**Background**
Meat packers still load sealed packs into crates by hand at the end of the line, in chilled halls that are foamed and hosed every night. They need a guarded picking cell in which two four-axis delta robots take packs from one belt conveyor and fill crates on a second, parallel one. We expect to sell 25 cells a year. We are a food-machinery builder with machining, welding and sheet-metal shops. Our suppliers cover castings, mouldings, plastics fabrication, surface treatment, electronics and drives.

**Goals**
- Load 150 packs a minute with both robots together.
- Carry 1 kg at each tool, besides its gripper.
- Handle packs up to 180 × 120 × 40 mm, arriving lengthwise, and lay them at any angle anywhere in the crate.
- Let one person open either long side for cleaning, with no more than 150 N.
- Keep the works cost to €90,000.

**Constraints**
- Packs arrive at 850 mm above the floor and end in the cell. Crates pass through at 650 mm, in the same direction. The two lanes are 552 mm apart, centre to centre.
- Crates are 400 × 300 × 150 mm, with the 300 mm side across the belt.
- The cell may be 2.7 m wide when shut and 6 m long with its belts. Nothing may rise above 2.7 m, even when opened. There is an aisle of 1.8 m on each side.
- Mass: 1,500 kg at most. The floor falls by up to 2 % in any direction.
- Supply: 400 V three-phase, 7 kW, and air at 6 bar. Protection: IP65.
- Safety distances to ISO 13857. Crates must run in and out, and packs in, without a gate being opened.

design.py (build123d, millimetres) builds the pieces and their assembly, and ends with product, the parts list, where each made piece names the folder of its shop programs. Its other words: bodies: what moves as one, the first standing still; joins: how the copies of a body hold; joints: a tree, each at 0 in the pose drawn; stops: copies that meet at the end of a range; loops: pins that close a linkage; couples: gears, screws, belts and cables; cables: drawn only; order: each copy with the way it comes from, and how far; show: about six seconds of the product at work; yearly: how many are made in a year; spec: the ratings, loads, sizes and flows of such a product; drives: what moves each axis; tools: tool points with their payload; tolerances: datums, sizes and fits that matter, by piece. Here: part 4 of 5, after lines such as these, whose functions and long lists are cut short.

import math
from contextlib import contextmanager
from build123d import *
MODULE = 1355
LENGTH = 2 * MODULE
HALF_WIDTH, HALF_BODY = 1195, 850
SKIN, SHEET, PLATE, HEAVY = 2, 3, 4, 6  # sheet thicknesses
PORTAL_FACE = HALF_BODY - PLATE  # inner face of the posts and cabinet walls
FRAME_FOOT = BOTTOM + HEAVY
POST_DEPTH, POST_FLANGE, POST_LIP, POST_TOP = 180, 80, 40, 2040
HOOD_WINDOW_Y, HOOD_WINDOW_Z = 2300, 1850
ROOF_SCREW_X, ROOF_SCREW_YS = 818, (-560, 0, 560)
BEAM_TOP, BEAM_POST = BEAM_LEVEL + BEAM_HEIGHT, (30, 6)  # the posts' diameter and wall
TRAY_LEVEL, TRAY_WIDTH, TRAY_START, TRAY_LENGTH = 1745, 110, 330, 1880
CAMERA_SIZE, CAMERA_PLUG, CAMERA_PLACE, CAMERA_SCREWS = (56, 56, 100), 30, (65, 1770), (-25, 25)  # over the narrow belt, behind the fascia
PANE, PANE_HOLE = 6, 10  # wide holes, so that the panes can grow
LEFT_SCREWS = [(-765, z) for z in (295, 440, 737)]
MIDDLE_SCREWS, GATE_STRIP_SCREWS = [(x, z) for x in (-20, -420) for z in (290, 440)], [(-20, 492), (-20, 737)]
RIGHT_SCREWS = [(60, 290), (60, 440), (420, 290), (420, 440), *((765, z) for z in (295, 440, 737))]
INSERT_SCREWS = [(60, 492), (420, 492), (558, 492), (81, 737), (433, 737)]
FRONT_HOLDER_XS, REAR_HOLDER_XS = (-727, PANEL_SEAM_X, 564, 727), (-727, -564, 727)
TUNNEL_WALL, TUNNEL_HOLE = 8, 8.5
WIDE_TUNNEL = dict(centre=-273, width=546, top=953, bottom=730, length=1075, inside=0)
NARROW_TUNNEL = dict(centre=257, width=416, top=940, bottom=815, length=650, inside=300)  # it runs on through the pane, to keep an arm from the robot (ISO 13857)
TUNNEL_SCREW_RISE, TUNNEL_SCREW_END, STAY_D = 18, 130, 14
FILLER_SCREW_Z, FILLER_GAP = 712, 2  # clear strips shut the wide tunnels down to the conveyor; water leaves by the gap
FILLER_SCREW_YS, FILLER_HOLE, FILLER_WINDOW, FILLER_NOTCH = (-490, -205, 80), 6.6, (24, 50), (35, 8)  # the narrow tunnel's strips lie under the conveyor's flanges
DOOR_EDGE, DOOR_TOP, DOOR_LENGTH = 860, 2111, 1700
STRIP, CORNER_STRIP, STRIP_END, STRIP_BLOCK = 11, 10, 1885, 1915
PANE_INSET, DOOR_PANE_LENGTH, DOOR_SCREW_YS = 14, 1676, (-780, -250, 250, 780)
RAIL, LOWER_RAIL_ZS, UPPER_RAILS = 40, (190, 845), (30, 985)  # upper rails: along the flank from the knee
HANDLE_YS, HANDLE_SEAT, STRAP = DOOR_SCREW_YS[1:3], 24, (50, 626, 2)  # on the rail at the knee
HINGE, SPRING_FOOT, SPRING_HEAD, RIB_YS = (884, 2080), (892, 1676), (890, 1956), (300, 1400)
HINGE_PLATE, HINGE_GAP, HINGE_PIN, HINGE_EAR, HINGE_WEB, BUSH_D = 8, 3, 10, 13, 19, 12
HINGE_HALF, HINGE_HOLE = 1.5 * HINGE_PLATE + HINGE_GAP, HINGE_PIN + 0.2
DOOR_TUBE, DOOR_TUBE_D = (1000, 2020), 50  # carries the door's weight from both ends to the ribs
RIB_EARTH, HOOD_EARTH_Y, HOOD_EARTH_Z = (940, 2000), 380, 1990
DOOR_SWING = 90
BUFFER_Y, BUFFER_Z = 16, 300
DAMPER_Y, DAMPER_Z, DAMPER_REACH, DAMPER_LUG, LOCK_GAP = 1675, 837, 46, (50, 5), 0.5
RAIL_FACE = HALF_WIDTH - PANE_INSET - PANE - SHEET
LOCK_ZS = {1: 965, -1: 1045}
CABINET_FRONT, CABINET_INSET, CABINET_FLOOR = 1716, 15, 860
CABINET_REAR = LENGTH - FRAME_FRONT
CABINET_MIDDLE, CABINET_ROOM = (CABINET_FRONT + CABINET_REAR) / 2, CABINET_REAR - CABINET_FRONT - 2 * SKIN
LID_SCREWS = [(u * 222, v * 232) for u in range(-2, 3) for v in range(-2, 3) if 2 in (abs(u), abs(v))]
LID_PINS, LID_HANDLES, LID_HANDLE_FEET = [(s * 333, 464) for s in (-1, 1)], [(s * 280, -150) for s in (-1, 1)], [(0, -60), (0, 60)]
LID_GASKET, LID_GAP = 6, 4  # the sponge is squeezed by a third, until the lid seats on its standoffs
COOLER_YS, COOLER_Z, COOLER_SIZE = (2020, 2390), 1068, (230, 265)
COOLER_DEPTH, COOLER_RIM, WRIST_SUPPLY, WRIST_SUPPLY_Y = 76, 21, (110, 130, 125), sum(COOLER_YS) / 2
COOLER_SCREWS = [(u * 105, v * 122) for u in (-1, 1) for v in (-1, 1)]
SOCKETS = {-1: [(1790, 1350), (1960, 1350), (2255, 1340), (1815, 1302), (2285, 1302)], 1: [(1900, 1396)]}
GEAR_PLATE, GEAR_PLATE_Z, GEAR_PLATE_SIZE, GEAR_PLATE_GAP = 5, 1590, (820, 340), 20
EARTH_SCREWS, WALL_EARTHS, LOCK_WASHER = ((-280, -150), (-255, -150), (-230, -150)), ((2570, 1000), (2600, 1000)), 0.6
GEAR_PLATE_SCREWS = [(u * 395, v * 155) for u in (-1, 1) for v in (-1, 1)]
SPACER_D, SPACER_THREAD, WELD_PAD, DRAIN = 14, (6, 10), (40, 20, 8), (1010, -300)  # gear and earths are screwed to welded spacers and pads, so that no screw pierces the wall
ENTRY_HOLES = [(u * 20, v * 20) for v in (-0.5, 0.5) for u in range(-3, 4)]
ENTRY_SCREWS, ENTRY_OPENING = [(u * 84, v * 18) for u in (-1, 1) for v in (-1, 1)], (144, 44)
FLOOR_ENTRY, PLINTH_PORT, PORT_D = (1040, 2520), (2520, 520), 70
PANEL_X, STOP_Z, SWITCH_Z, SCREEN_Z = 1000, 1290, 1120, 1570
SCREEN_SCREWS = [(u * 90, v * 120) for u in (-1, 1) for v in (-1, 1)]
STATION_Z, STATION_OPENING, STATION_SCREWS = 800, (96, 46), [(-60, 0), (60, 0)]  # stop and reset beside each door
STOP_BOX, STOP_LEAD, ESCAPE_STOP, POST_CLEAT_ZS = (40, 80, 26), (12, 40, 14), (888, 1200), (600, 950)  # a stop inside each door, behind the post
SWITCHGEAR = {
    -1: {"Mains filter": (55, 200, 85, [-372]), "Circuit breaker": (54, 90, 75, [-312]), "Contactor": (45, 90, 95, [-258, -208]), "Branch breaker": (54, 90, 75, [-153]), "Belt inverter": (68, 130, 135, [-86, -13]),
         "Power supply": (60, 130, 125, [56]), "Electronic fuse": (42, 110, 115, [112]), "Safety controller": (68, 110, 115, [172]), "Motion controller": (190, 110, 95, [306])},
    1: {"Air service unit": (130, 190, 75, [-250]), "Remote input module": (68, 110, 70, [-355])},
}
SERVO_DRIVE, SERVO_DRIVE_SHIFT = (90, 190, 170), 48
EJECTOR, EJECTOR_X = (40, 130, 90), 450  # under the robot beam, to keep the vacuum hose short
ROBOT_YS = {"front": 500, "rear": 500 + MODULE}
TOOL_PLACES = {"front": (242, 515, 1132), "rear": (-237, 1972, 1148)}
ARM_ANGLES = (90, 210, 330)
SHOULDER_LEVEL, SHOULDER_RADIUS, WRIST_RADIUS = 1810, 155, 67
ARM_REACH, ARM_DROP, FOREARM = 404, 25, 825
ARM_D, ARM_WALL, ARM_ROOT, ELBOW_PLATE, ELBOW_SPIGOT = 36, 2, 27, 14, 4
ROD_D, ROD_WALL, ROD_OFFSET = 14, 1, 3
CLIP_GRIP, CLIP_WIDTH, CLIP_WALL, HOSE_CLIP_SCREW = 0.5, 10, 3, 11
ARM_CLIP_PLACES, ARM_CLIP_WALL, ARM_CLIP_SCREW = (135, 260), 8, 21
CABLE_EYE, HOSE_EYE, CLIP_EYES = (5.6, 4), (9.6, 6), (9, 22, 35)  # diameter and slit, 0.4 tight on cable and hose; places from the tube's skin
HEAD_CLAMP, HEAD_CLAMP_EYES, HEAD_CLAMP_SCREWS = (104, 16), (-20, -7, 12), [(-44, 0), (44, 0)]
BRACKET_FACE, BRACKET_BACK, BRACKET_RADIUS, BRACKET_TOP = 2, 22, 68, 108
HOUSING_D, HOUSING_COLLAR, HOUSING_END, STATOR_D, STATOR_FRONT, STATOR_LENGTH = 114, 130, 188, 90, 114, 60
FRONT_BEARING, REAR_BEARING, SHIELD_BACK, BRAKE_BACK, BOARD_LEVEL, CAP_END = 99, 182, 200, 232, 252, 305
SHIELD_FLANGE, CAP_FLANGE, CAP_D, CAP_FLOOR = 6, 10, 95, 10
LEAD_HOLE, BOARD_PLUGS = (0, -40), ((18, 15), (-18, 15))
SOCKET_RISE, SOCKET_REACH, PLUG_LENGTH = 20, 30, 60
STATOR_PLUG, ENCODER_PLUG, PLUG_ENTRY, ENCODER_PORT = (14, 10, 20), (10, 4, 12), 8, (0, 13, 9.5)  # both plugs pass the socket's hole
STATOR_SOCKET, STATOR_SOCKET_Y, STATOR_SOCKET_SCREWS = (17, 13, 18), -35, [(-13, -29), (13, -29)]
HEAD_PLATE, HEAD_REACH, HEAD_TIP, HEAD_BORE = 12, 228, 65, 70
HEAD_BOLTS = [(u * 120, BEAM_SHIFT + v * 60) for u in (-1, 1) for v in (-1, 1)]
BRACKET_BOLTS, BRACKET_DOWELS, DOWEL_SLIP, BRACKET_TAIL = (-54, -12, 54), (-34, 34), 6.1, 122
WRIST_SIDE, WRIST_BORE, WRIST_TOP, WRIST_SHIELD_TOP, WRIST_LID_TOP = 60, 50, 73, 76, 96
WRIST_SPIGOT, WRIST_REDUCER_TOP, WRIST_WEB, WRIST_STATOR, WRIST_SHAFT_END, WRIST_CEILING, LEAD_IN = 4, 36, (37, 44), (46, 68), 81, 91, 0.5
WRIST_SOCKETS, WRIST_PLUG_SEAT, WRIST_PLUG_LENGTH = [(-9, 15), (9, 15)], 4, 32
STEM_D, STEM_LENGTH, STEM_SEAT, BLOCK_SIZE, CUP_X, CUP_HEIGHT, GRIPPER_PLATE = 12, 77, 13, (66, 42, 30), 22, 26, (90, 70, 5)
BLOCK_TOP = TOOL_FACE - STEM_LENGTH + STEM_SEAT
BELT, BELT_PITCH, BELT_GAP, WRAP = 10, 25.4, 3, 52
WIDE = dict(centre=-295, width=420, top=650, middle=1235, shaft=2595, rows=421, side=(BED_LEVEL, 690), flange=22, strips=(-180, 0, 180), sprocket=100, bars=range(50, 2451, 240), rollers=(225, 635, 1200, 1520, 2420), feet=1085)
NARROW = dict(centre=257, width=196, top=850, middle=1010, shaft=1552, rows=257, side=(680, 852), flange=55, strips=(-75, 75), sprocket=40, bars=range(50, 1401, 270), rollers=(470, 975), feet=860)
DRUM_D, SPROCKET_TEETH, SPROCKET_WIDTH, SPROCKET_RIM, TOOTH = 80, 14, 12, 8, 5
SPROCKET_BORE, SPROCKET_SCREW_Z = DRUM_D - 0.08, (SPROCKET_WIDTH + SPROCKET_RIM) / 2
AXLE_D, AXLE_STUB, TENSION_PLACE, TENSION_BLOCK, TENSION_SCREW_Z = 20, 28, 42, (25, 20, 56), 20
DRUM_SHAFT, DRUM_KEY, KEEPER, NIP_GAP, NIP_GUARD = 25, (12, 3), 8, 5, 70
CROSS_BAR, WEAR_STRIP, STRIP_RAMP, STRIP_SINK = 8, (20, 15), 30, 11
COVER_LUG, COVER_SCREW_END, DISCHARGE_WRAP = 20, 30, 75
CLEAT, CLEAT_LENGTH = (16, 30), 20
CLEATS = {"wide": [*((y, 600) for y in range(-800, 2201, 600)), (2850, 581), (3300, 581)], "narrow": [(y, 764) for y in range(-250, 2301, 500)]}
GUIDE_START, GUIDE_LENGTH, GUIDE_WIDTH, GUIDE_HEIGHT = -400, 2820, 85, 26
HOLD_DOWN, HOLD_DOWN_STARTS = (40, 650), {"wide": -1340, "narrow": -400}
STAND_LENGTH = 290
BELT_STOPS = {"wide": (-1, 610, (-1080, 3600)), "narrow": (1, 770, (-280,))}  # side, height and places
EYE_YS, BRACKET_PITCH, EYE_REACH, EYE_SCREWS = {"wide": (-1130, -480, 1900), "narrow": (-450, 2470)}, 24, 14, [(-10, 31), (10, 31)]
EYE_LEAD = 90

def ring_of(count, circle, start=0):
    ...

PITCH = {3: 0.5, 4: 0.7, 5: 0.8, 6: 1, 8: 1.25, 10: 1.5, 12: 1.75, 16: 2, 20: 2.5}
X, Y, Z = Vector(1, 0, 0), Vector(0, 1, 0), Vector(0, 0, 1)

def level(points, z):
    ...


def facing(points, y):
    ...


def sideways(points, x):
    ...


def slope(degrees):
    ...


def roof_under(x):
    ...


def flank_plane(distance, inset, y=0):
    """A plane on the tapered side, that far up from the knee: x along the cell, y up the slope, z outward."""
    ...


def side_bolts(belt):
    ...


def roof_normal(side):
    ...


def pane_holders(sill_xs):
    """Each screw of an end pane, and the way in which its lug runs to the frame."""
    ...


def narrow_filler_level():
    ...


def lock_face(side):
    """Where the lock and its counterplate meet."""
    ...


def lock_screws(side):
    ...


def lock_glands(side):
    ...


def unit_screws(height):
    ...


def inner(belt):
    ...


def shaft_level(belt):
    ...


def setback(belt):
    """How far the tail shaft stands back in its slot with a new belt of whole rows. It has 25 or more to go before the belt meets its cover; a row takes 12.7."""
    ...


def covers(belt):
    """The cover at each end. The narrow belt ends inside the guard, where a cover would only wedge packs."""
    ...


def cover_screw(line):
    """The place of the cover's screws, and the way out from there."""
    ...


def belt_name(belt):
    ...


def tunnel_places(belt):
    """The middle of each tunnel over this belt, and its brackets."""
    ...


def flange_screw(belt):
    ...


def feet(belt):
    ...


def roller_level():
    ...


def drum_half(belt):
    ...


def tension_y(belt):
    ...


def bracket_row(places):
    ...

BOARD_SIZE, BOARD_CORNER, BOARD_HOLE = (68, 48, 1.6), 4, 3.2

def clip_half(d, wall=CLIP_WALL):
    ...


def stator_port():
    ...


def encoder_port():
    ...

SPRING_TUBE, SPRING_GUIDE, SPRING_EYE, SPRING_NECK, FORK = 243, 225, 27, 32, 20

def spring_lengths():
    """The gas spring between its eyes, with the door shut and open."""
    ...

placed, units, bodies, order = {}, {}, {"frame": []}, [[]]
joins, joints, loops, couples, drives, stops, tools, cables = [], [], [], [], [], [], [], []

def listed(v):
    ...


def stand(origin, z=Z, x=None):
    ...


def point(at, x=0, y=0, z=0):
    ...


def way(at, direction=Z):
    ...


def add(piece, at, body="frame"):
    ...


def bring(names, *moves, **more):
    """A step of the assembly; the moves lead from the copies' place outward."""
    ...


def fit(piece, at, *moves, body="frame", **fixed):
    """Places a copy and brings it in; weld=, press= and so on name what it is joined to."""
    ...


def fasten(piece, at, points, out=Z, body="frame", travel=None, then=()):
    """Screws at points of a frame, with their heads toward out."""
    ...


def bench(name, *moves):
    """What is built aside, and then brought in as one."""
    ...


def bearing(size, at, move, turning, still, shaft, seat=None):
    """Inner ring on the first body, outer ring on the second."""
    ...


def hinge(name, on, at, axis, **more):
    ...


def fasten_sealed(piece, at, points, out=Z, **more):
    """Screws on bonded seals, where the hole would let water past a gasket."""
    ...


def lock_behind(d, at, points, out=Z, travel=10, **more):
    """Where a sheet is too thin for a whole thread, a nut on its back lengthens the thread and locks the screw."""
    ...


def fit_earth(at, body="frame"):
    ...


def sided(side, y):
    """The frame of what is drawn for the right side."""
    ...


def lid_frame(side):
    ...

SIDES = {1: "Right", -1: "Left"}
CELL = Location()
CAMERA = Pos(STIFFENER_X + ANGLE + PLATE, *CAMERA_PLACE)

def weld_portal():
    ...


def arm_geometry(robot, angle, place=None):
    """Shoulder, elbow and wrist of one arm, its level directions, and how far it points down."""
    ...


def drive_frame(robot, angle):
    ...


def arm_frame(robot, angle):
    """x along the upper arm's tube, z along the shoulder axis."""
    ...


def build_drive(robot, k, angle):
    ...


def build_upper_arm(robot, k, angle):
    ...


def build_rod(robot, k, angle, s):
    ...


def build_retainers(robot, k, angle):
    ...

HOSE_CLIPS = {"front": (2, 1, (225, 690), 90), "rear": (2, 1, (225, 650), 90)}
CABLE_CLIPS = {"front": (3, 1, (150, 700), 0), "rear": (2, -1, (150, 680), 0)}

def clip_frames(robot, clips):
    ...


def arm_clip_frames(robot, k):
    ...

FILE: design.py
def build_robot(robot):
    """Every screw and ball stud of the robot goes in with food-grade thread lock."""
    head = Pos(0, ROBOT_YS[robot], SHOULDER_LEVEL + BRACKET_TOP)
    fit("Head plate", head)
    fit("Head clamp", head * Pos(0, 0, -CLIP_WIDTH / 2), -Z * 20)
    fasten("Button screw M5x16", head, level(HEAD_CLAMP_SCREWS, -CLIP_WIDTH), -Z)
    for k, angle in enumerate(ARM_ANGLES, 1):
        with bench(f"{robot} drive {k}", -Z * 20):
            build_drive(robot, k, angle)
    fasten("Cap screw M8x25", head, level(bracket_row(BRACKET_BOLTS), HEAD_PLATE))
    arms = {k: build_upper_arm(robot, k, angle) for k, angle in enumerate(ARM_ANGLES, 1)}
    tubes = {(k, s): build_rod(robot, k, angle, s) for k, angle in enumerate(ARM_ANGLES, 1) for s in (-1, 1)}
    for k, angle in enumerate(ARM_ANGLES, 1):
        build_retainers(robot, k, angle)
    for piece, clips in (("Hose clip", HOSE_CLIPS), ("Rod clip", CABLE_CLIPS)):
        k, s, *_ = clips[robot]
        rod = f"{robot} rod {k}{'ab'[s > 0]}"
        for at in clip_frames(robot, clips):
            fit(piece, at, way(at, X) * 25, body=rod, snap=tubes[k, s])
            if clips is HOSE_CLIPS:
                fasten("Cap screw M4x25", at, [(-HOSE_CLIP_SCREW, -clip_half(ROD_D), 0)], -Y, rod)
                fasten("Nyloc nut M4", at, [(-HOSE_CLIP_SCREW, clip_half(ROD_D), 0)], Y, rod, travel=20, then=[way(at, X) * 100])
    for k in sorted({clips[robot][0] for clips in (HOSE_CLIPS, CABLE_CLIPS)}):
        arm, half = f"{robot} shoulder {k}", clip_half(ARM_D, ARM_CLIP_WALL)
        for at in arm_clip_frames(robot, k):
            fit("Arm clip", at, way(at, X) * 50, -Z * 100, body=arm, snap=arms[k])
            fasten("Cap screw M4x60", at, [(-ARM_CLIP_SCREW, -half, 0)], -Y, arm)
            fasten("Nyloc nut M4", at, [(-ARM_CLIP_SCREW, half, 0)], Y, arm, travel=20)


def hoist_robot(robot):
    """Built on a stand, carried in through the door, lifted to its beam and plugged in."""
    with bench(f"{robot} robot", -Z * 500, Y * (DOOR_LENGTH / 2 + 50 - ROBOT_YS[robot]), X * 2000):
        build_robot(robot)
    beam = Pos(0, ROBOT_YS[robot], BEAM_TOP)
    fasten("Washer M12", beam, level(HEAD_BOLTS, 0), travel=150)
    fasten("Cap screw M12x130", beam, level(HEAD_BOLTS, 2.5), travel=280)
    fit("Beam grommet", beam, Z * 160, snap=f"Robot beam-{list(ROBOT_YS).index(robot) + 1}")
    fit_unit("Vacuum ejector", beam * stand((EJECTOR_X, 0, -HEAVY), -Z, Y), EJECTOR[1], 150, X * 100, -Z * 500)
    for angle in ARM_ANGLES:
        fasten("Motor plug", drive_frame(robot, angle), [(0, -SOCKET_REACH, CAP_END + SOCKET_RISE)], -Y, travel=350)
    fasten("Wrist plug", Pos(TOOL_PLACES[robot]), level(WRIST_SOCKETS, WRIST_LID_TOP + WRIST_PLUG_SEAT), body=f"{robot} platform", travel=30)


def belt_frame(belt):
    return Pos(belt["centre"], belt["middle"], shaft_level(belt))


def cable_line(belt):
    return belt["centre"] - inner(belt) - SHEET - CLEAT[0] / 2


def fit_sprockets(belt, at, body, drum):
    rings = []
    for s in (-1, 1):
        ring = at * stand((0, 0, s * belt["sprocket"]), -Z * s, X)
        rings.append(fit("Sprocket ring", ring, X * s * 200, body=body, press=drum))
        fasten("Set screw M4x10", ring, [(-DRUM_D / 2 - 10, 0, SPROCKET_SCREW_Z)], -X, body)
    return rings


def fit_side(belt, piece, half, s, *moves, **fixed):
    """With the two studs for its tension block or keeper plate, which are flush toward the belt."""
    with bench(f"{piece.lower()} {len(placed.get(piece, [])) + 1}", *moves):
        side = fit(piece, half, **fixed)
        for z in (-TENSION_SCREW_Z, TENSION_SCREW_Z):
            fit("Clinch stud" if way(half, Y).Y < 0 else "Short clinch stud", half * stand((s * inner(belt), tension_y(belt), z), X * s), way(half, X) * -s * 45, press=side)
    return side


def build_conveyor(belt):
    name, at, x = belt_name(belt), belt_frame(belt), inner(belt)
    kind, halves, sides = name.capitalize(), {1: at, -1: at * Rot(0, 0, 180)}, {}
    for end, half in halves.items():
        sides[end, end] = fit_side(belt, f"{kind} side", half, 1, *([Y * end * 100] if end < 0 else []), **({"weld": sides[1, -1]} if end < 0 else {}))
        bars = [fit(f"{kind} cross bar", half * Pos(0, y, 0), -X * end * 50, weld=sides[end, end]) for y in belt["bars"]]
        sides[end, -end] = fit_side(belt, f"Mirrored {name} side", half, -1, -X * end * 50, weld=bars + ([sides[1, 1]] if end < 0 else []))
    noses = {end: half * Pos(0, belt["shaft"], 0) for end, half in halves.items()}
    for end, (_, line) in covers(belt).items():
        place, out = cover_screw(line)
        for s in (-1, 1):
            fit("Cover lug", noses[end] * stand(place + X * s * (x - COVER_LUG / 2) - out * SKIN, out, X), -X * s * end * 30, weld=sides[end, s * end])
    fit(f"{kind} nip guard", noses[-1], -Z * 60, weld=[sides[-1, s] for s in (-1, 1)])
    for s in (-1, 1):
        edge, carrier = at * Rot(0, 0, 90 - 90 * s), sides[-1, s]
        if belt is NARROW:
            top = belt["side"][1] - shaft_level(belt)
            carrier = fit("Side guide", edge * Pos(x + 8, s * (GUIDE_START + GUIDE_LENGTH / 2 - belt["middle"]), top), Z * 50, weld=[sides[1, s], sides[-1, s]])
            for y in tunnel_places(belt)[0][1]:
                fit("Tunnel stay", stand((belt["centre"] + s * (x + SHEET), y, NARROW_TUNNEL["bottom"] + TUNNEL_SCREW_RISE), X * s), X * s * 100, weld=sides[-1, s])
        fit("Hold-down", edge * Pos(x + 8 * (belt is NARROW), s * (HOLD_DOWN_STARTS[name] + HOLD_DOWN[1] / 2 - belt["middle"]), WRAP + BELT + (2 if belt is NARROW else 12)), Z * 60, weld=carrier)
    for y, z in CLEATS[name]:  # the cables are tied into these
        fit("Cable cleat", stand((cable_line(belt), y, z), -Y, X), -X * 30, weld=sides[1 if y > belt["middle"] else -1, -1])
    for box in belt_stop_frames(belt):
        weld_pads(box, unit_screws(STOP_BOX[1]), sides[1 if box.position.Y > belt["middle"] else -1, BELT_STOPS[name][0]])
    for end, half in halves.items():
        for strip in belt["strips"]:
            fit(f"{kind} wear strip", half * Pos(strip, 0, WRAP), Z * 9, way(half, Y) * 3000)
        fasten("Countersunk screw M4x20", half, [(strip, belt["bars"][0], WRAP - STRIP_SINK / 2 + 4.48) for strip in belt["strips"]])
    drum, tail, wheels = f"{name} belt", f"{name} tail drum", {}
    frames = {end: at * stand((0, end * belt["shaft"] + setback(belt) * (end < 0), 0), X, Z) for end in halves}
    with bench(drum, Y * 250):
        motor = [add(f"{kind} drum motor stator", frames[1]), add(f"{kind} drum motor shell", frames[1], drum)]
        bring(motor)
        wheels[1] = fit_sprockets(belt, frames[1], drum, motor[1])
    with bench(tail, -Y * 250):
        tube = fit(f"{kind} tail drum", frames[-1], body=tail)
        ends = {s: frames[-1] * stand((0, 0, s * drum_half(belt)), Z * s) for s in (-1, 1)}
        hubs = {s: fit("Drum hub", ends[s], X * s * 30, body=tail, weld=tube) for s in ends}
        wheels[-1] = fit_sprockets(belt, frames[-1], tail, tube)
        fit(f"{kind} tail axle", frames[-1], X * 520)
        for s in ends:
            bearing("6004", ends[s] * Pos(0, 0, -9), X * s * 60, "frame", tail, None, hubs[s])
    for s in (-1, 1):
        outside = Pos(s * (x + SHEET), 0, 0) * Rot(0, 90 - 90 * s, 0)
        keeper, block = noses[1] * outside, halves[-1] * Pos(0, tension_y(belt), 0) * outside
        fit("Keeper plate", keeper, way(keeper, X) * 40)
        fasten("Nyloc nut M6", keeper, [(KEEPER, tension_y(belt) - belt["shaft"], z * TENSION_SCREW_Z) for z in (-1, 1)], X, travel=15)
        fit("Tension block", block, way(block, X) * 40)
        fasten("Nyloc nut M6", block, [(TENSION_BLOCK[0], 0, z * TENSION_SCREW_Z) for z in (-1, 1)], X, travel=15)
        fit("Tension lock nut", block * stand((TENSION_BLOCK[0] / 2, -TENSION_BLOCK[1] / 2, 0), -Y, Z), way(block, X) * 30)
        fasten("Hex bolt M8x90", block, [(TENSION_BLOCK[0] / 2, TENSION_BLOCK[1] / 2, 0)], Y)
    loop = add(f"{kind} belt", at * Pos(0, setback(belt) / 2, 0))
    bring([loop], in_place="threaded")  # laid round the drums open, like a chain, and closed with a hinge rod
    for end, half in halves.items():
        for n, y in enumerate(belt["rollers"], 1):
            roller, frame = f"{name} {'rear' if end > 0 else 'front'} return roller {n}", half * stand((0, y, roller_level()), X)
            with bench(roller, -Z * 60):
                fit(f"{kind} roller axle", frame)
                fit(f"{kind} return roller", frame, X * (2 * x + 10), body=roller)
            for s in (-1, 1):
                fasten("Cap screw M6x12", frame, [(0, 0, s * (x + SHEET))], Z * s)
            hinge(roller, "frame", frame.position, X)
    for end, (piece, line) in covers(belt).items():
        place, out = cover_screw(line)
        fit(piece, noses[end], Y * end * 200)
        fasten("Button screw M5x8", noses[end], [place + X * s * (x - COVER_LUG / 2) for s in (-1, 1)], out)
    hinge(drum, "frame", frames[1].position, X)
    hinge(tail, "frame", frames[-1].position, X)
    couples.append({"follows": tail, "drive": drum, "between": [wheels[-1][0], wheels[1][0]], "belt": loop})
    drives.append({"joint": drum, "by": motor, **({"rated": 26, "peak": 50, "speed": 400} if belt is WIDE else {"rated": 12, "peak": 24, "speed": 600}), "brake": False})


def bracket_frame(belt, s, y):
    return Pos(belt["centre"] + s * flange_screw(belt), y, belt["side"][1]) * Rot(0, 0, 90 - 90 * s)


def fit_bracket(piece, at):
    fit(piece, at, Z * 30)
    screws = [(0, s * BRACKET_PITCH / 2) for s in (-1, 1)]
    fasten("Button screw M5x10", at, level(screws, SHEET))
    lock_behind(5, at, level(screws, -SHEET))


def fit_narrow_filler(side):
    fit("Narrow tunnel filler", Pos(NARROW["centre"], 0, narrow_filler_level() + PANE / 2) * Rot(0, 90 - 90 * side, 0), X * side * 100)
    screws = [(NARROW["centre"] + side * flange_screw(NARROW), y) for y in FILLER_SCREW_YS]
    fasten("Button screw M5x16", CELL, level(screws, narrow_filler_level()), -Z)
    lock_behind(5, CELL, level(screws, NARROW["side"][1]), -Z, then=[X * side * 100])


def mount_conveyor(belt):
    with bench(f"{belt_name(belt)} conveyor", Z * 5, -Y * 5500):
        build_conveyor(belt)
        for s in (-1, 1) * (belt is NARROW):
            fit_narrow_filler(s)
    bolts = [(x, y) for x in side_bolts(belt) for y in feet(belt)]
    fasten("Hex bolt M8x20", CELL, level(bolts, belt["side"][0] + SHEET))
    fasten("Nyloc nut M8", CELL, level(bolts, belt["side"][0] - PLATE), -Z, travel=20)
    for y in EYE_YS[belt_name(belt)]:
        for s, piece, screw_size, thick in ((-1, "Photocell", "M4x20", 17), (1, "Reflector", "M4x12", 9)):
            fit_bracket("Sensor bracket", at := bracket_frame(belt, s, y))
            face = at * stand((EYE_REACH - SHEET, 0, EYE_SCREWS[0][1]), -X, -Y)
            fit(piece, face, way(face) * 20)
            units.setdefault(piece, []).append((belt, face))
            fasten(f"Cap screw {screw_size}", face, [(x, 0, thick) for x, _ in EYE_SCREWS])
    for box in belt_stop_frames(belt):
        fit_unit("Emergency stop box", box, STOP_BOX[1], 60)


def mount_filler(side, middle, ys):
    out, away = X * side, Y * math.copysign(1300, middle)
    face, screws = WIDE_TUNNEL["centre"] + side * (WIDE_TUNNEL["width"] / 2 - TUNNEL_WALL), [(y, FILLER_SCREW_Z) for y in ys]
    for y in ys:
        fit_bracket("Long tunnel bracket" if side > 0 else "Short tunnel bracket", bracket_frame(WIDE, side, y))
    fit("Angled tunnel filler" if side > 0 else "Flat tunnel filler", Pos(face, 0, 0) * sided(side, middle), out * 30, away)
    fasten("Dome screw M6x14", CELL, sideways(screws, face + side * PANE), out)
    lock_behind(6, CELL, sideways(screws, face - side * SHEET), out, 90, then=[away])


def mount_tunnels(belt, t):
    for middle, ys in tunnel_places(belt):
        for s in (-1, 1) * (belt is WIDE):
            mount_filler(s, middle, ys)
        fit("Rear tunnel" if middle > 0 else f"{belt_name(belt).capitalize()} tunnel", Pos(t["centre"], middle, 0), -Y * (t["length"] + t["inside"]) if t["inside"] else Z * 250)
        for s in (-1, 1):
            screws = [(y, t["bottom"] + TUNNEL_SCREW_RISE) for y in ys]
            fasten("Dome screw M6x14", CELL, sideways(screws, t["centre"] + s * t["width"] / 2), X * s)
            if belt is WIDE:
                lock_behind(6, CELL, sideways(screws, t["centre"] + s * (t["width"] / 2 - TUNNEL_WALL - SHEET)), X * s, 90, then=[Y * math.copysign(1300, middle)])


def close_end(end):
    """The panels go on round the conveyors."""
    out, face = Y * end, 0 if end < 0 else LENGTH
    panels = {"Middle panel": (MIDDLE_SCREWS, -Z * 50), "Left panel": (LEFT_SCREWS, -X * 100), "Gate strip": (GATE_STRIP_SCREWS, X * 25),
              "Gate panel" if end < 0 else "Blank panel": (INSERT_SCREWS, -Z * 200), "Right panel": (RIGHT_SCREWS, X * 25)}
    for piece, (screws, aside) in panels.items():
        fit(piece, Pos(0, min(face, LENGTH - SKIN), 0), out * 10, aside, out * 1600)
        fasten("Button screw M5x8", CELL, facing(screws, face), out)


def glaze_end(end):
    out, face = Y * end, 0 if end < 0 else LENGTH
    fit("Front pane" if end < 0 else "Rear pane", Pos(0, min(face, LENGTH - PANE), 0), out * 30)
    holders = pane_holders(FRONT_HOLDER_XS if end < 0 else REAR_HOLDER_XS)
    fasten("Dome screw M6x14", Pos(0, face, 0), [p for p, _ in holders], out)
    for edge in (-X, X, Z):
        lock_behind(6, Pos(0, face - end * (PANE + PLATE), 0), [p for p, root in holders if root.dot(edge) > 0.5], out, 40, then=[-edge * 200, Z * 1400][edge == Z :])


def wall_frame(side, x, y, z, inward=False):
    """On a cabinet's wall: z points into the cabinet, or into the cell."""
    out = side * (-1 if inward else 1)
    return stand((side * x, y, z), X * out, Y * out)


def entry_frame(side):
    return wall_frame(side, PORTAL_FACE, HOOD_WINDOW_Y, HOOD_WINDOW_Z, True)


def floor_entry_frame(side):
    return Pos(side * FLOOR_ENTRY[0], FLOOR_ENTRY[1], CABINET_FLOOR)

def gear_plate_frame(side):
    return wall_frame(side, HALF_BODY + GEAR_PLATE_GAP, CABINET_MIDDLE, GEAR_PLATE_Z)


def wrist_supply_frame():
    return wall_frame(-1, HALF_BODY + WELD_PAD[2], WRIST_SUPPLY_Y, COOLER_Z)


def wall_earth_frames():
    return [stand((-HALF_BODY - WELD_PAD[2], *p), -X, Z * s) for p, s in zip(WALL_EARTHS, (1, -1))]


def station_frame(side):
    return sided(side, CABINET_MIDDLE) * stand((HALF_WIDTH - CABINET_INSET, 0, STATION_Z), X, Y)


def escape_stop_frame(side):
    return stand((side * ESCAPE_STOP[0], POST_DEPTH + WELD_PAD[2], ESCAPE_STOP[1]), Y, X)


def belt_stop_frames(belt):
    """On the web near each end that stands out of the cell; y points toward the cell."""
    s, z, ys = BELT_STOPS[belt_name(belt)]
    return [stand((belt["centre"] + s * (inner(belt) + SHEET + WELD_PAD[2]), y, z), X * s, Z * math.copysign(1, s * y)) for y in ys]


def weld_pads(at, places, carrier):
    for p in level(places, 0):
        fit("Weld pad", at * Pos(p), way(at) * 30, weld=carrier)


def fit_unit(piece, at, high, travel=350, *then):
    fit(piece, at, way(at) * travel, *then)
    fasten("Button screw M5x8", at, level(unit_screws(high), 3))
    return at


def equip_cabinet(side):
    out = X * side
    for at, then in ((entry_frame(side), [-Z * 600]), (floor_entry_frame(side), [out * 400])):
        fit("Cable entry", at, way(at) * 150, *then)
        fasten_sealed("Button screw M5x16", at, level(ENTRY_SCREWS, 8), travel=150, then=then)
    fasten("Drain plug", CELL, [(side * DRAIN[0], CABINET_MIDDLE + DRAIN[1], CABINET_FLOOR - PLATE)], -Z, travel=750, then=[out * 400])
    fasten("Panel socket", CELL, sideways(SOCKETS[side], side * PORTAL_FACE), -out, travel=20)
    fasten("Gland M10", CELL, [(side * x, CABINET_FRONT, z) for x, z in lock_glands(side)], -Y, travel=10)
    lock = stand((side * lock_face(side), CABINET_FRONT, LOCK_ZS[side]), -Y, out)
    fit("Guard lock", lock, -Y * 30)
    fasten("Cap screw M5x25", CELL, [(side * x, CABINET_FRONT - 18, z) for x, z in lock_screws(side)], -Y)
    for piece, z in [("Emergency stop", STOP_Z)] + [("Main switch", SWITCH_Z)] * (side < 0):
        fit(piece, at := stand((side * PANEL_X, CABINET_REAR, z), Y), Y * 40)
        fit("Panel nut", at * Pos(0, 0, -SKIN - 7), -Y * 150, out * 400)
    fit_unit("Emergency stop box", escape_stop_frame(side), STOP_BOX[1], 60, out * 400)
    fit("Door station", station_frame(side), out * 50)
    fasten("Button screw M5x10", station_frame(side), level(STATION_SCREWS, 3))
    if side < 0:
        fit("Touch screen", at := stand((-PANEL_X, CABINET_REAR, SCREEN_Z), Y, X), Y * 30)
        fasten("Button screw M5x8", at, level(SCREEN_SCREWS, -SKIN), -Z, travel=150, then=[out * 400])
        for y in COOLER_YS:
            fit("Drive cooler", at := wall_frame(side, PORTAL_FACE, y, COOLER_Z, True), -out * 120, Y * 1000)
            fasten("Button screw M5x8", at, level(COOLER_SCREWS, -PLATE), -Z)
            for s in (-1, 1):
                piece = "Wrist drive" if len(units.setdefault("Servo drive", [])) == 3 else "Servo drive"
                units["Servo drive"].append(fit_unit(piece, wall_frame(side, PORTAL_FACE + COOLER_DEPTH, y + s * SERVO_DRIVE_SHIFT, COOLER_Z), SERVO_DRIVE[1]))
        units["Wrist supply"] = [fit_unit("Wrist supply", wrist_supply_frame(), WRIST_SUPPLY[1])]
        units["Wall earth"] = [fit_earth(at) for at in wall_earth_frames()]
    plate = gear_plate_frame(side)
    fit("Switchgear plate" if side < 0 else "Valve plate", plate, out * 350)
    fasten("Cap screw M6x12", plate, level(GEAR_PLATE_SCREWS, GEAR_PLATE))
    if side < 0:
        units["Earth"] = [fit_earth(plate * Pos(*p, GEAR_PLATE) * Rot(0, 0, 90 * (n > 0))) for n, p in enumerate(EARTH_SCREWS)]
    fit("Port grommet", wall_frame(side, PORTAL_FACE, *PLINTH_PORT, True), -out * 20, snap=f"{SIDES[side]} cabinet wall-1")
    for piece, (_, high, _, places) in SWITCHGEAR[side].items():
        units[piece] = [fit_unit(piece, plate * Pos(x, 0, GEAR_PLATE), high) for x in places]
    lid = lid_frame(side)
    fit("Lid gasket", lid, way(lid) * 30)
    with bench(f"{SIDES[side].lower()} cabinet lid", way(lid) * 30):
        sheet = fit("Cabinet lid", lid * Pos(0, 0, LID_GAP))
        for p in level(LID_HANDLES, LID_GAP + SKIN):  # welded all round: the lid has no hole inside its gasket
            fit("Lid handle", lid * Pos(p), out * 30, weld=sheet)
    fasten_sealed("Button screw M5x8", lid, level(LID_SCREWS, LID_GAP + SKIN))


def pin_joint(screw, centre, out, half, body="frame"):
    fasten(screw, CELL, [centre - out * half], out, body, travel=50)
    fasten("Nyloc nut M8", CELL, [centre - out * half], -out, body, travel=20)


def hang_door(side):
    hand, out, door = SIDES[side], X * side, f"{SIDES[side].lower()} door"
    at, axis = sided(side, (DOOR_LENGTH + SKIN - SHEET) / 2), -Y * side
    upright = lambda inset, z=0: at * stand((HALF_WIDTH - inset, 0, z), X, Y)
    sloping = lambda inset, distance=0: at * flank_plane(distance, inset).location
    fit("Door buffer", stand((side * HALF_BODY, BUFFER_Y, BUFFER_Z), out), out * 20)
    damper = fit("Door damper", stop := stand((side * RAIL_FACE, DAMPER_Y, DAMPER_Z), out, Y), out * 60)
    fasten("Damper lock nut", stop, [(0, 0, -DAMPER_REACH)], travel=60)
    earth = fit_earth(stand((side * PORTAL_FACE, HOOD_EARTH_Y, HOOD_EARTH_Z), out, -Z))
    with bench(door, out * 400):
        cheek = fit("Door cheek" if side > 0 else "Left door cheek", CELL, body=door)
        rails = [fit("Door rail", frame * Pos(0, RAIL / 2, 0) * Rot(180, 0, 0), Y * 50, body=door, weld=cheek) for frame in [upright(PANE_INSET + PANE, z) for z in LOWER_RAIL_ZS] + [sloping(PANE_INSET + PANE, d) for d in UPPER_RAILS]]
        top = fit("Door top", at, Y * 50, body=door, weld=cheek)
        torsion = fit("Door tube", at * stand((DOOR_TUBE[0], 0, DOOR_TUBE[1]), Y), Y * 50, body=door, weld=cheek)
        ribs = [fit("Door rib", sided(side, y), Y * (DOOR_LENGTH - y + 20), body=door, weld=[top, torsion]) for y in RIB_YS]
        stile = fit(f"{hand} door stile", Pos(0, DOOR_LENGTH, 0), Y * 50, body=door, weld=[*rails, top, torsion])
        for rib, y, s in zip(ribs, RIB_YS, (1, -1)):
            for x, z in (HINGE, SPRING_HEAD):
                fit("Hinge bush", stand((side * x, y - s * HINGE_PLATE / 2, z), Y * s), -Y * s * 15, body=door, press=rib)
        strap = fit_earth(stand((side * RIB_EARTH[0], RIB_YS[0] + HINGE_PLATE / 2, RIB_EARTH[1]), Y, -Z), door)
        for y, edge in ((CORNER_STRIP / 2, cheek), (DOOR_LENGTH - CORNER_STRIP / 2, stile)):
            fit("Corner strip", sided(side, y), Y * math.copysign(30, y - MODULE), body=door, glue=[edge, top])
        for piece, frame, places in (("Lower door pane", upright(PANE_INSET), LOWER_RAIL_ZS), ("Upper door pane", sloping(PANE_INSET), UPPER_RAILS)):
            fit(piece, frame, out * 40, body=door)
            screws = [(y, r) for y in DOOR_SCREW_YS for r in places if y not in HANDLE_YS or r != LOWER_RAIL_ZS[1]]
            fasten("Dome screw M6x14", frame, level(screws, 0), body=door)
            lock_behind(6, frame, level(screws, -PANE - SHEET), body=door)
        fit("Door handle", handle := upright(PANE_INSET, LOWER_RAIL_ZS[1]), out * 30, body=door)
        fasten("Cap screw M6x40", handle, [(y, 0, HANDLE_SEAT) for y in HANDLE_YS], body=door)
        near, far = ((y * side, 0, -PANE - SHEET) for y in HANDLE_YS)
        fit("Pull strap", handle * Pos(near), -out * 50, body=door)
        lock_behind(6, handle, [Vector(near) - Z * STRAP[2], far], body=door)
        plate = stand((side * lock_face(side), DOOR_LENGTH - SHEET, LOCK_ZS[side]), -Y, out)
        fit("Lock plate", plate, -Y * 30, body=door)
        screws = [(24, s * 25) for s in (-1, 1)]
        fasten("Cap screw M5x40", plate, level(screws, 30), body=door)
        lock_behind(5, plate, level(screws, -SHEET), body=door)
    # Its weight and the lock keep the door shut; from 15 degrees on the gas springs lift it, and they hold it open with 590 against 500 N m.
    # The front spring's locking tube carries it if they fail. The strap starts it down with 70 N, the handle shuts it with 130 N at most.
    hinge(door, "frame", (side * HINGE[0], RIB_YS[0], HINGE[1]), axis, range=[0, DOOR_SWING], holds_by="hand")
    for n, (y, s) in enumerate(zip(RIB_YS, (1, -1)), 1):
        pivot, foot, head = (Vector(side * x, y, z) for x, z in (HINGE, SPRING_FOOT, SPRING_HEAD))
        along, tube, rod = (foot - head).normalized(), f"{door} spring {n}", f"{door} spring rod {n}"
        pin_joint("Hinge screw", pivot, Y * s, HINGE_HALF)
        lower = stand(foot, -along, Y.cross(along))  # rod down, so that the oil wets the seal and damps the end of the stroke
        spring = [add("Gas spring tube", stand(head, along, Y.cross(along)), tube), add("Gas spring rod", lower, rod)]
        bring(spring + ([add("Locking tube", lower, rod)] if n == 1 else []), out * 40, -Z * 55, Y * s * 50)
        pin_joint("Hinge screw", foot, Y * s, HINGE_HALF)
        pin_joint("Fork screw", head, Y * s, FORK / 2, tube)
        hinge(rod, "frame", foot, axis)
        joints.append({"name": tube, "type": "slide", "on": rod, "moves": tube, "at": listed(head), "axis": listed(-along), "range": [0, round(spring_lengths()[1] - spring_lengths()[0], 1)]})
        loops.append({"between": [tube, door], "at": listed(head), "axis": listed(axis)})
    units[door] = earth, strap
    stops.append({"joint": door, "at": 0, "between": [rails[1], damper]})
    stops.append({"joint": door, "at": DOOR_SWING, "between": spring})


weld_portal()
for robot in ("rear", "front"):
    hoist_robot(robot)
for belt in (WIDE, NARROW):
    mount_conveyor(belt)
for end in (-1, 1):
    close_end(end)
for side in SIDES:
    equip_cabinet(side)
    hang_door(side)
for end in (-1, 1):
    glaze_end(end)
fit("Camera", CAMERA, X * 20, Z * 600)
fasten("Button screw M5x10", CAMERA, [(-PLATE, 0, z) for z in CAMERA_SCREWS], -X)
for end in (-1, 1):
    fit("Roof", at := Pos(0, MODULE + end * MODULE / 2, 0), Z * 50)
    for s in SIDES:
        fasten("Button screw M5x8", at, [Vector(s * ROOF_SCREW_X, y, roof_under(ROOF_SCREW_X)) + roof_normal(s) * SKIN for y in ROOF_SCREW_YS], roof_normal(s))
mount_tunnels(WIDE, WIDE_TUNNEL)
mount_tunnels(NARROW, NARROW_TUNNEL)


BLACK, GREY, ORANGE, BLUE, EARTH, PALE = "black rubber", "grey plastic", "orange plastic", "blue plastic", "#9bc53d plastic", "#e4e4de plastic"
IN_TRAY, IN_BEAM, ON_BEAM, OVER_BEAM, RISER_X, UNDER_BED = TRAY_LEVEL + 10, BEAM_TOP - 36, BEAM_TOP + 8, BEAM_TOP + 33, 1050, 430
DRIVE_LANES, SIGNAL_LANE = (92, -80, 48), -67  # on a robot beam, between its bolts
UNDER_HEAD, IN_SILL, BEHIND_POST = SHOULDER_LEVEL + BRACKET_TOP - CLIP_WIDTH - 3, FRAME_FOOT + PLATE + 3, POST_DEPTH + CLEAT[0] / 2
OVER_GEAR, UNDER_GEAR, UNDER_DRIVES, SWITCH = GEAR_PLATE_Z + 140, GEAR_PLATE_Z - 130, COOLER_Z - 145, Vector(-PANEL_X, CABINET_REAR - 30, SWITCH_Z)


def cable(d, finish, corners, *onward, on="frame"):
    """Straight runs on one body, with bends of four diameters; onward: (body, point, direction)."""
    points, through = [Vector(c) for c in corners], []
    through.append((on, points[0], points[1] - points[0]))
    for a, b, c in zip(points, points[1:], points[2:]):
        reach = 4 * d * slope((b - a).get_angle(c - b) / 2)
        through += [(on, b - (b - a).normalized() * reach, b - a), (on, b + (c - b).normalized() * reach, c - b)][: 2 if reach > 1 else 1]
    through.append((on, points[-1], points[-1] - points[-2]))
    cables.append({"d": d, "finish": finish, "through": [[body, listed(p), listed(Vector(v).normalized())] for body, p, v in [*through, *onward]]})


def terminal(piece, end, lane, n=0, u=0, depth=30):
    """From a unit's top (1) or bottom (-1) terminals to the height of a wiring lane."""
    high = {"Servo drive": SERVO_DRIVE, "Wrist supply": WRIST_SUPPLY, **SWITCHGEAR[1], **SWITCHGEAR[-1]}[piece][1]
    p = point(units[piece][n], u, end * high / 2, depth)
    return [p, Vector(p.X, p.Y, lane)]


def link(d, finish, a, b):
    cable(d, finish, a + b[::-1])


def into_hood(side, hole, start):
    """Up the cabinet, in front of the switchgear, and through the upper entry plate."""
    p = point(entry_frame(side), *ENTRY_HOLES[hole])
    return [*start, (side * RISER_X, p.Y, start[-1].Z + 40), (side * RISER_X, p.Y, p.Z), (side * 770, p.Y, p.Z)]


def along_tray(robot, x, y):
    return [(x, TRAY_START + TRAY_LENGTH - 120, IN_TRAY), (x, y, IN_TRAY)] if robot == "front" else []


def onto_beam(robot, x, lane, z=ON_BEAM):
    y = ROBOT_YS[robot]
    return [*along_tray(robot, x, y + 260), (x, y + 190, OVER_BEAM), (x, y + lane, OVER_BEAM), (x - math.copysign(160, x), y + lane, z)]


def over_beam(robot, hole, lane, plug):
    """From the left entry plate along a robot's beam, and down into a plug."""
    return [*onto_beam(robot, -746 - 14 * hole, lane), (plug.X - 120, ROBOT_YS[robot] + lane, ON_BEAM), (plug.X, plug.Y, ON_BEAM), plug]


def from_plinth(side, hole, slot, end):
    """From the bed through the port in the cabinet's wall, and up through the floor entry."""
    p, (u, v) = point(floor_entry_frame(side), *ENTRY_HOLES[hole]), [*ring_of(6, 36), (0, 0), *ring_of(3, 44, 30)][slot]
    y, z = PLINTH_PORT[0] + u, PLINTH_PORT[1] + v
    return [(side * 780, y, z), (side * 900, y, z), (p.X, p.Y, z), (p.X, p.Y, end[-1].Z), *end[::-1]]


def spare_turn(at, d, finish, plug, high, *onward):
    """A lead from the motor socket, once round inside the cap at this level, and down into its plug: 120 mm or more of slack."""
    radius, end = math.hypot(*plug[:2]), math.degrees(math.atan2(plug[1], plug[0]))
    turned = lambda angle: at * Rot(0, 0, end + angle)
    ways = [(25, (radius / 2 + 2, 0, high), X), *((75 + 85 * n, (radius, 0, high - 3 * n), Y) for n in range(4)), (0, (radius, 0, plug[2]), -Z)]
    cable(d, finish, [point(turned(25), 4, 0, CAP_END + z) for z in (10, -5)], *(("frame", point(turned(a), *p), way(turned(a), v)) for a, p, v in ways), *onward)


def wire_drive(robot, k, hole):
    """The hybrid cable to the plug, the leads from the socket, and those of the stator and the brake's coil."""
    at = drive_frame(robot, ARM_ANGLES[k - 1])
    hood = over_beam(robot, hole, DRIVE_LANES[k - 1], point(at, 0, -SOCKET_REACH - PLUG_LENGTH, CAP_END + SOCKET_RISE))
    cable(12, ORANGE, into_hood(-1, hole, terminal("Servo drive", 1, 1260, hole // 2, 40 * (hole % 2 - 0.5), 110)) + hood)
    (supply, coil), board, ceiling, back = BOARD_PLUGS, BOARD_LEVEL + BOARD_SIZE[2], CAP_END - CAP_FLOOR, Pos(0, 0, BRAKE_BACK)
    encoder = point(back * encoder_port(), z=ENCODER_PLUG[2])
    spare_turn(at, 2.5, BLUE, tuple(encoder + (0, 15, 15)), ceiling - 6, ("frame", point(at, *encoder), way(at, -Y)))
    spare_turn(at, 3.5, ORANGE, tuple(point(back * stator_port(), z=STATOR_PLUG[2])), ceiling - 9)
    spare_turn(at, 2, GREY, (*supply, board + 8), ceiling - 13, ("frame", point(at, *supply, board), -way(at)))
    cable(3.5, ORANGE, [point(at, *LEAD_HOLE, STATOR_FRONT + STATOR_LENGTH), point(at, 0, STATOR_SOCKET_Y - 3, BRAKE_BACK)])
    cable(1.5, GREY, [point(at, *c) for c in ((*coil, board), (*coil, board + 14), (coil[0], 29, board + 14), (coil[0], 29, BRAKE_BACK))])


def down_the_arm(robot, clips, eye, rod_eye):
    """Past the hub, through the arm's clips, round the elbow in a loop and through the rod's clips."""
    k, s, *_ = clips[robot]
    shoulder, _, _, out, across, _ = arm_geometry(robot, ARM_ANGLES[k - 1])
    arm, at, rod = f"{robot} shoulder {k}", arm_frame(robot, ARM_ANGLES[k - 1]), f"{robot} rod {k}{'ab'[s > 0]}"
    eyes = [(point(clip, ROD_D / 2 + CLIP_EYES[rod_eye]), way(clip)) for clip in clip_frames(robot, clips)]
    start, end = -ARM_D / 2 - CLIP_EYES[eye], (eyes[0][0] - eyes[0][1] * clips[robot][2][0] - shoulder).dot(across)
    return [("frame", shoulder - out * 45 + across * (start - 22) + Z * 22, out - Z * 0.2), *((arm, point(clip, -start), way(clip)) for clip in arm_clip_frames(robot, k)),
            (arm, point(at, ARM_REACH - 30, -44, (start + end) / 2), way(at, (1, 0, (end - start) / 200))), (arm, point(at, ARM_REACH + 58, 32, end), way(at, Y)), *((rod, p, v) for p, v in eyes)]


def wire_wrist(robot, n, hole):
    """Motor and encoder cable of axis 4."""
    y, side, (gx, gy) = ROBOT_YS[robot] + 8 * (n - 0.5), 1 if CABLE_CLIPS[robot][0] == 3 else -1, WRIST_SOCKETS[n]
    start = terminal("Servo drive", 1, 1260, 3, 18 * (hole - 8.5), 110)
    corners = into_hood(-1, hole, start) + onto_beam(robot, -753 - 14 * (hole - 7), y - ROBOT_YS[robot]) + [(HEAD_CLAMP_EYES[n], ROBOT_YS[robot], z) for z in (ON_BEAM, UNDER_HEAD)]
    wide, platform = 6 * n, Vector(TOOL_PLACES[robot])
    loop = [((side * (108 + wide), 28 + 2 * wide, 82), (-side * 0.35, 1, 0)), ((side * 84, 54 + 2 * wide, 124), (-side * 0.55, 0, 0.83)), ((side * 36 + gx, 34 + wide, 172), (-side, -0.45, 0)),
            ((gx, gy, WRIST_LID_TOP + WRIST_PLUG_SEAT + WRIST_PLUG_LENGTH), -Z)]
    cable(6, BLACK, corners, *down_the_arm(robot, CABLE_CLIPS, n, n), *((f"{robot} platform", platform + p, v) for p, v in loop))
    lead = [(gx, gy, WRIST_CEILING), (0.6 * gx, 0.6 * gy, WRIST_SHAFT_END + 2) if n else (gx, gy, WRIST_STATOR[1])]
    cable(3 - n, BLUE if n else ORANGE, [platform + p for p in lead], on=f"{robot} platform")


def lay_hose(robot, n):
    y, platform = ROBOT_YS[robot], Vector(TOOL_PLACES[robot])
    inlet, outlet = EJECTOR_X + EJECTOR[1] / 2, EJECTOR_X - EJECTOR[1] / 2
    for m, (d, finish, source) in enumerate(((8, BLUE, terminal("Air service unit", -1, 1380 + 12 * n, u=25 + 20 * n, depth=50)), (4, GREY, terminal("Remote input module", 1, OVER_GEAR - 20, u=20 * n, depth=15)))):
        x, lane = 770 + 14 * m, y + 20 * m - 10
        below = along_tray(robot, x, lane) or [(x, lane, HOOD_WINDOW_Z)]
        cable(d, finish, into_hood(1, 2 + 2 * n + m, source) + below + [(x, lane, IN_BEAM), (inlet, lane, IN_BEAM)])
    corners = [(outlet, y, IN_BEAM), *((HEAD_CLAMP_EYES[2], y, z) for z in (IN_BEAM, UNDER_HEAD))]
    loop = [((-112, -70, -5), (0.2, 0, -1)), ((-125, -72, -98), (-0.4, 0.1, -0.9)), ((-165, -24, -152), (-0.35, 0.93, 0)), ((-155, 24, -100), (0.65, 0, 0.75))]
    elbow = [(f"{robot} axis 4", platform + (-CUP_X - x, 0, BLOCK_TOP + 39), X) for x in (40, 8)]
    cable(10, PALE, corners, *down_the_arm(robot, HOSE_CLIPS, 2, 0), *((f"{robot} platform", platform + p, v) for p, v in loop), *elbow)


def wire_conveyors():
    end, web = point(belt_frame(WIDE), -inner(WIDE) - AXLE_STUB, WIDE["shaft"]), cable_line(WIDE)
    wide = [end + X * 54, end - X * 60, (web, end.Y - 220, end.Z), (web, LENGTH - 70, end.Z), (-660, PLINTH_PORT[0] + 18, PLINTH_PORT[1])]
    end = point(belt_frame(NARROW), -inner(NARROW) - AXLE_STUB, NARROW["shaft"])
    narrow = [end + X * 54, end - X * 45, (end.X - 45, end.Y, UNDER_BED), (-640, end.Y, UNDER_BED)]
    for n, run in enumerate((wide, narrow)):
        cable(9, BLACK, run + from_plinth(-1, 11 + n, 6 * n, terminal("Belt inverter", -1, 1400 + 12 * n, n, depth=90)))
    for n, (belt, face) in enumerate(units["Photocell"]):
        ahead = 1 if belt is WIDE or face.position.Y > 0 else -1
        p, z = point(face, 16 * ahead, -8, 8), CLEATS[belt_name(belt)][0][1] + 5 + 6 * (2 - n) * (belt is WIDE)
        if belt is WIDE:
            slot = [(web - 15, p.Y + y, belt["side"][1] + rise) for y, rise in ((60, 14), (85, -16))]  # between the flange and the tunnel's filler
            run = [p, p + Y * 34, *slot, (web, p.Y + 200, z), (web, PLINTH_PORT[0] - 130, z), (-700, PLINTH_PORT[0] - 10, PLINTH_PORT[1] + 10)]
        elif ahead > 0:
            run = [p, p + Y * 34, (p.X - 24, p.Y + 34, belt["side"][1] - 10), (p.X - 24, p.Y + 34, UNDER_BED), (-640, p.Y + 34, UNDER_BED)]
        else:
            x, y = cable_line(belt), face.position.Y - EYE_LEAD
            run = [p, (p.X, y, p.Z), (p.X - 24, y, belt["side"][1] - 10), (x, y, z), (x, PLINTH_PORT[0] - 70, z), (x, PLINTH_PORT[0] - 70, UNDER_BED), (-640, PLINTH_PORT[0] - 70, UNDER_BED)]
        cable(5, BLACK, run + from_plinth(-1, 2 + n, 1 + n, terminal("Motion controller", -1, 1380 - 7 * n, u=20 * n - 80, depth=65)))


def along_sill(side, n):
    """Behind the first cross beam and down into the sill, along it, and up to the port."""
    x, y = side * (806 + 8 * n), PLINTH_PORT[0]
    return [(side * 760, BEHIND_POST, UNDER_BED), (side * 760, BEHIND_POST, IN_SILL + 25), (x, 330, IN_SILL), (x, y - 180, IN_SILL), (side * 720, y, IN_SILL + 25), (side * 720, y, PLINTH_PORT[1])]


def wire_stops():
    """Each stop has a cable and a pair of safety inputs of its own."""
    lead = lambda at: [point(at, *STOP_LEAD), point(at, *STOP_LEAD) + way(at, Y) * 40]
    (infeed, discharge), (packs,), web = map(lead, belt_stop_frames(WIDE)), map(lead, belt_stop_frames(NARROW)), cable_line(WIDE)
    (y, z), x, clear = PLINTH_PORT, 2 * NARROW["centre"] - cable_line(NARROW), NARROW["centre"] + STAND_LENGTH / 2
    runs = {-1: [[*infeed, (web, infeed[1].Y + 80, infeed[1].Z), (web, y - 130, infeed[1].Z), (-700, y, z + 20)],
                 [*discharge, (web, discharge[1].Y - 80, discharge[1].Z), (web, LENGTH - 70, discharge[1].Z), (-680, y, z + 10)]],
            1: [[*packs, (x, packs[1].Y + 80, packs[1].Z), (x, 100, packs[1].Z), (clear, BEHIND_POST, packs[1].Z), (clear, BEHIND_POST, UNDER_BED), *along_sill(1, 1)]]}
    for side, gear in ((-1, "Safety controller"), (1, "Remote input module")):
        inputs = [terminal(gear, -1, 1400 - 7 * n, u=28, depth=10 + 10 * n) for n in range(4)]
        start, below = lead(escape_stop_frame(side))
        runs[side].append([start, below, (start.X, BEHIND_POST, below.Z - 80), (start.X, BEHIND_POST, UNDER_BED), *along_sill(side, 0)])
        for n, (run, hole) in enumerate(zip(runs[side], (0, 1, 9))):
            cable(5, GREY, run + from_plinth(side, hole, 7 + n, inputs[n]))
        back, p = point(station_frame(side), z=-35), point(floor_entry_frame(side), *ENTRY_HOLES[10])
        cable(6, GREY, [back, (p.X, back.Y, back.Z), (p.X, p.Y, back.Z), (p.X, p.Y, inputs[3][1].Z), *inputs[3][::-1]])


def wire_cabinets():
    for side, gear in ((-1, "Safety controller"), (1, "Remote input module")):
        for n, (x, z) in enumerate(lock_glands(side)):
            end, y = terminal(gear, -1, 1440 + 8 * n, u=24 * n - 12, depth=45), CABINET_FRONT - 40
            cable(6, PALE, [(side * (lock_face(side) - 62), y, z), (side * x, y, z), (side * x, y + 130 - 12 * n, z), (side * x, y + 130 - 12 * n, end[1].Z), *end[::-1]])
        end = terminal(gear, -1, 1460, depth=20)
        cable(5, GREY, [(side * PANEL_X, CABINET_REAR - 30, STOP_Z), (side * PANEL_X, CABINET_REAR - 70, STOP_Z), (side * PANEL_X, CABINET_REAR - 70, end[1].Z), *end[::-1]])
        for n, (y, z) in enumerate(SOCKETS[side]):
            end = terminal("Motion controller" if side < 0 else gear, -1, 1470, u=16 * n + 10, depth=12)
            cable(4, GREY, [(side * (PORTAL_FACE + 12), y, z), (side * 920, y, z), (side * 920, y, end[1].Z), *end[::-1]])
    p, end = point(floor_entry_frame(1), *ENTRY_HOLES[6]), terminal("Air service unit", -1, 1300)
    cable(12, BLUE, [(p.X, LENGTH + 300, 6), (p.X, p.Y, 6), (p.X, p.Y, end[1].Z), *end[::-1]])
    for n, (a, b, m) in enumerate((("Electronic fuse", "Safety controller", 0), ("Electronic fuse", "Motion controller", 0), ("Safety controller", "Contactor", 0), ("Safety controller", "Contactor", 1),
                                   ("Motion controller", "Safety controller", 0), ("Motion controller", "Belt inverter", 0), ("Motion controller", "Belt inverter", 1),
                                   ("Safety controller", "Belt inverter", 0), ("Safety controller", "Belt inverter", 1))):
        link(4, BLUE if a == "Motion controller" else GREY, terminal(a, 1, OVER_GEAR - 30 + 5 * n, u=-12, depth=12 + 7 * n), terminal(b, 1, OVER_GEAR - 30 + 5 * n, m, 12, 12 + 7 * n))
    for piece, finish, depth in (("Motion controller", BLUE, 90), ("Safety controller", GREY, 60)):  # the bus and safe torque off, from drive to drive
        link(4, finish, terminal(piece, -1, 1380, u=20, depth=75), terminal("Servo drive", 1, 1380, 0, depth=depth))
        for n in range(3):
            link(4, finish, terminal("Servo drive", -1, UNDER_DRIVES, n, -10, depth), terminal("Servo drive", -1, UNDER_DRIVES, n + 1, 10, depth))
    end = terminal("Motion controller", 1, OVER_GEAR + 30, u=60, depth=70)
    cable(7, BLUE, [(-PANEL_X, CABINET_REAR, SCREEN_Z), (-PANEL_X, CABINET_REAR - 60, SCREEN_Z), (-PANEL_X, CABINET_REAR - 60, end[1].Z), *end[::-1]])
    cable(7, BLUE, into_hood(-1, 6, terminal("Motion controller", -1, 1315, u=-40, depth=50)) + over_beam("front", 6, SIGNAL_LANE, point(CAMERA, CAMERA_SIZE[0] / 2, 0, CAMERA_SIZE[2] / 2 + CAMERA_PLUG)))
    for n, (piece, finish) in enumerate((("Electronic fuse", GREY), ("Safety controller", GREY), ("Motion controller", BLUE))):  # to the right cabinet
        ends = [terminal(piece, -1, 1350 - 10 * n, u=-15, depth=60), terminal("Remote input module", -1, 1350 - 10 * n, u=-25, depth=15 + 12 * n)]
        link(7, finish, *(into_hood(side, 11 + n, end) + onto_beam("rear", side * (770 + 8 * n), SIGNAL_LANE, ON_BEAM + 7 * n - 3) for side, end in zip((-1, 1), ends)))
    link(4, GREY, terminal("Remote input module", 1, OVER_GEAR - 20, u=-20, depth=25), terminal("Air service unit", 1, OVER_GEAR - 20, u=-40, depth=25))


def wire_power():
    """4 x 2.5 mm2 behind the 16 A breaker, 4 x 1 mm2 behind the 6 A one, 2 x 4 mm2 from each supply, and 0.5 mm2 behind the electronic fuse."""
    p, end = point(floor_entry_frame(-1), *ENTRY_HOLES[7]), terminal("Mains filter", -1, 1300)
    cable(13, BLACK, [(p.X, LENGTH + 300, 6.5), (p.X, p.Y, 6.5), (p.X, p.Y, SWITCH_Z), SWITCH - Y * 80, SWITCH])
    cable(10, BLACK, [SWITCH + Z * 5, SWITCH + (0, -50, 5), (SWITCH.X, SWITCH.Y - 50, end[1].Z), *end[::-1]])
    for d, a, m, b, n, end in ((10, "Mains filter", 0, "Circuit breaker", 0, 1), (10, "Circuit breaker", 0, "Contactor", 0, -1), (10, "Contactor", 0, "Contactor", 1, 1),
                               (10, "Contactor", 1, "Branch breaker", 0, -1), (7, "Branch breaker", 0, "Belt inverter", 0, 1), (7, "Belt inverter", 0, "Belt inverter", 1, -1)):
        lane = OVER_GEAR + 10 if end > 0 else UNDER_GEAR + 20
        link(d, BLACK, terminal(a, end, lane, m, -16), terminal(b, end, lane, n, 16))
    link(10, BLACK, terminal("Circuit breaker", -1, UNDER_GEAR, depth=50), terminal("Power supply", -1, UNDER_GEAR, depth=50))
    link(10, BLACK, terminal("Contactor", -1, 1280, 1, depth=65), terminal("Servo drive", 1, 1280, 2, 15, 45))
    for n in range(2):
        link(10, BLACK, terminal("Servo drive", -1, UNDER_DRIVES, n, -6, 30), terminal("Servo drive", -1, UNDER_DRIVES, n + 1, 6, 30))
    link(7, BLACK, terminal("Belt inverter", -1, 1290, 1, -16, 50), terminal("Wrist supply", 1, 1290, u=35, depth=80))
    link(9, GREY, terminal("Wrist supply", 1, 1225, u=-30, depth=100), terminal("Servo drive", 1, 1225, 3, depth=28))
    link(9, GREY, terminal("Power supply", 1, OVER_GEAR, u=-12, depth=90), terminal("Electronic fuse", 1, OVER_GEAR, u=8, depth=90))
    for n in range(4):
        link(4, GREY, terminal("Electronic fuse", -1, 1420 - 6 * n, u=12 - 6 * n, depth=35), terminal("Servo drive", 1, 1420 - 6 * n, n, 30, 15))
    for n, y in enumerate(COOLER_YS):
        fan = Vector(-PORTAL_FACE - COOLER_DEPTH / 2, y, COOLER_Z + COOLER_SIZE[1] / 2 - COOLER_RIM)
        link(4, GREY, terminal("Electronic fuse", -1, 1240, u=5 - 10 * n, depth=15), [fan, (fan.X, fan.Y, 1240)])

def wire_earths():
    """The drives leak more than 10 mA, so a second earth of 10 mm2 comes in beside the mains cable."""
    (lug, mains, bond), (outside, wall) = ([[point(at, -10, 0, 3.5), point(at, -28, 0, 3.5), point(at, -58, 0, 20)] for at in units[k]] for k in ("Earth", "Wall earth"))
    cable(4, EARTH, [*mains, (-960, SWITCH.Y - 70, 1240), (-960, SWITCH.Y - 70, SWITCH_Z - 7), SWITCH + (0, -28, -7), SWITCH - Z * 7])
    link(4, EARTH, lug, terminal("Mains filter", -1, lug[0].Z, u=-15, depth=20))
    link(4, EARTH, bond, wall)
    p = point(floor_entry_frame(-1), *ENTRY_HOLES[8])
    cable(6, EARTH, [(p.X, LENGTH + 300, 3), (p.X, p.Y, 3), p + Z * 50, *outside[:0:-1], outside[0] - Z * 6])
    for side, hand in SIDES.items():  # a slack strap across the hinge earths each door
        earth, strap = units[door := f"{hand.lower()} door"]
        loop = Vector(side * HINGE[0], (HOOD_EARTH_Y + RIB_YS[0]) / 2, HINGE[1] - 25)
        cable(4, EARTH, [point(earth, -10, 0, 3.5), point(earth, -22, 0, 3.5)], ("frame", loop, (side * 0.4, -1, 0)), (door, point(strap, -22, 0, 3.5), -Z), (door, point(strap, -10, 0, 3.5), -Z))


for n, robot in enumerate(ROBOT_YS):
    for k in (1, 2, 3):
        wire_drive(robot, k, 3 * n + k - 1)
    for m in (0, 1):
        wire_wrist(robot, m, 7 + 2 * n + m)
    lay_hose(robot, n)
wire_conveyors()
wire_stops()
wire_cabinets()
wire_power()
wire_earths()


def copies(name, piece):
    return [piece.moved(at) for at in placed[name]]


def threads(d, points, direction, length, male=False, pitch=None):
    return [{"male": male, "d": d, "pitch": pitch or PITCH[d], "from": listed(p), "to": listed(Vector(p) + direction * length)} for p in points]


STAINLESS, STUD_STEEL, SHAFT_STEEL = "stainless steel 304", "stainless steel 420", "alloy steel 42CrMo4"
TITANIUM, ALUMINIUM, ACETAL, RUBBER = "titanium grade 2", "aluminium 6061-T6", "acetal (POM)", "rubber EPDM"
ELASTOMER, SPONGE = "TPE", "foam"  # polyester elastomer of 72 Shore D, and closed-cell EPDM sponge
SERVO = "frameless servo motor 90 mm, 400 V 1 kW, 3.2 N m, 9.6 N m peak, 3000 rpm, with a PT1000 temperature sensor in the winding"
REDUCER = "planetary gearbox size 90, clamp hub, flange output with its preloaded bearings, two stages 32:1, 130 N m, 300 N m peak"
BRAKE, ENCODER = "spring-applied brake 4.5 N m, 24 V 12 W", "multiturn absolute encoder kit 38 mm"
WRIST_SERVO, WRIST_ENCODER = "frameless servo motor 50 mm, 48 V 100 W, 0.32 N m, 0.95 N m peak, 3000 rpm", "multiturn absolute encoder kit 22 mm, without battery"
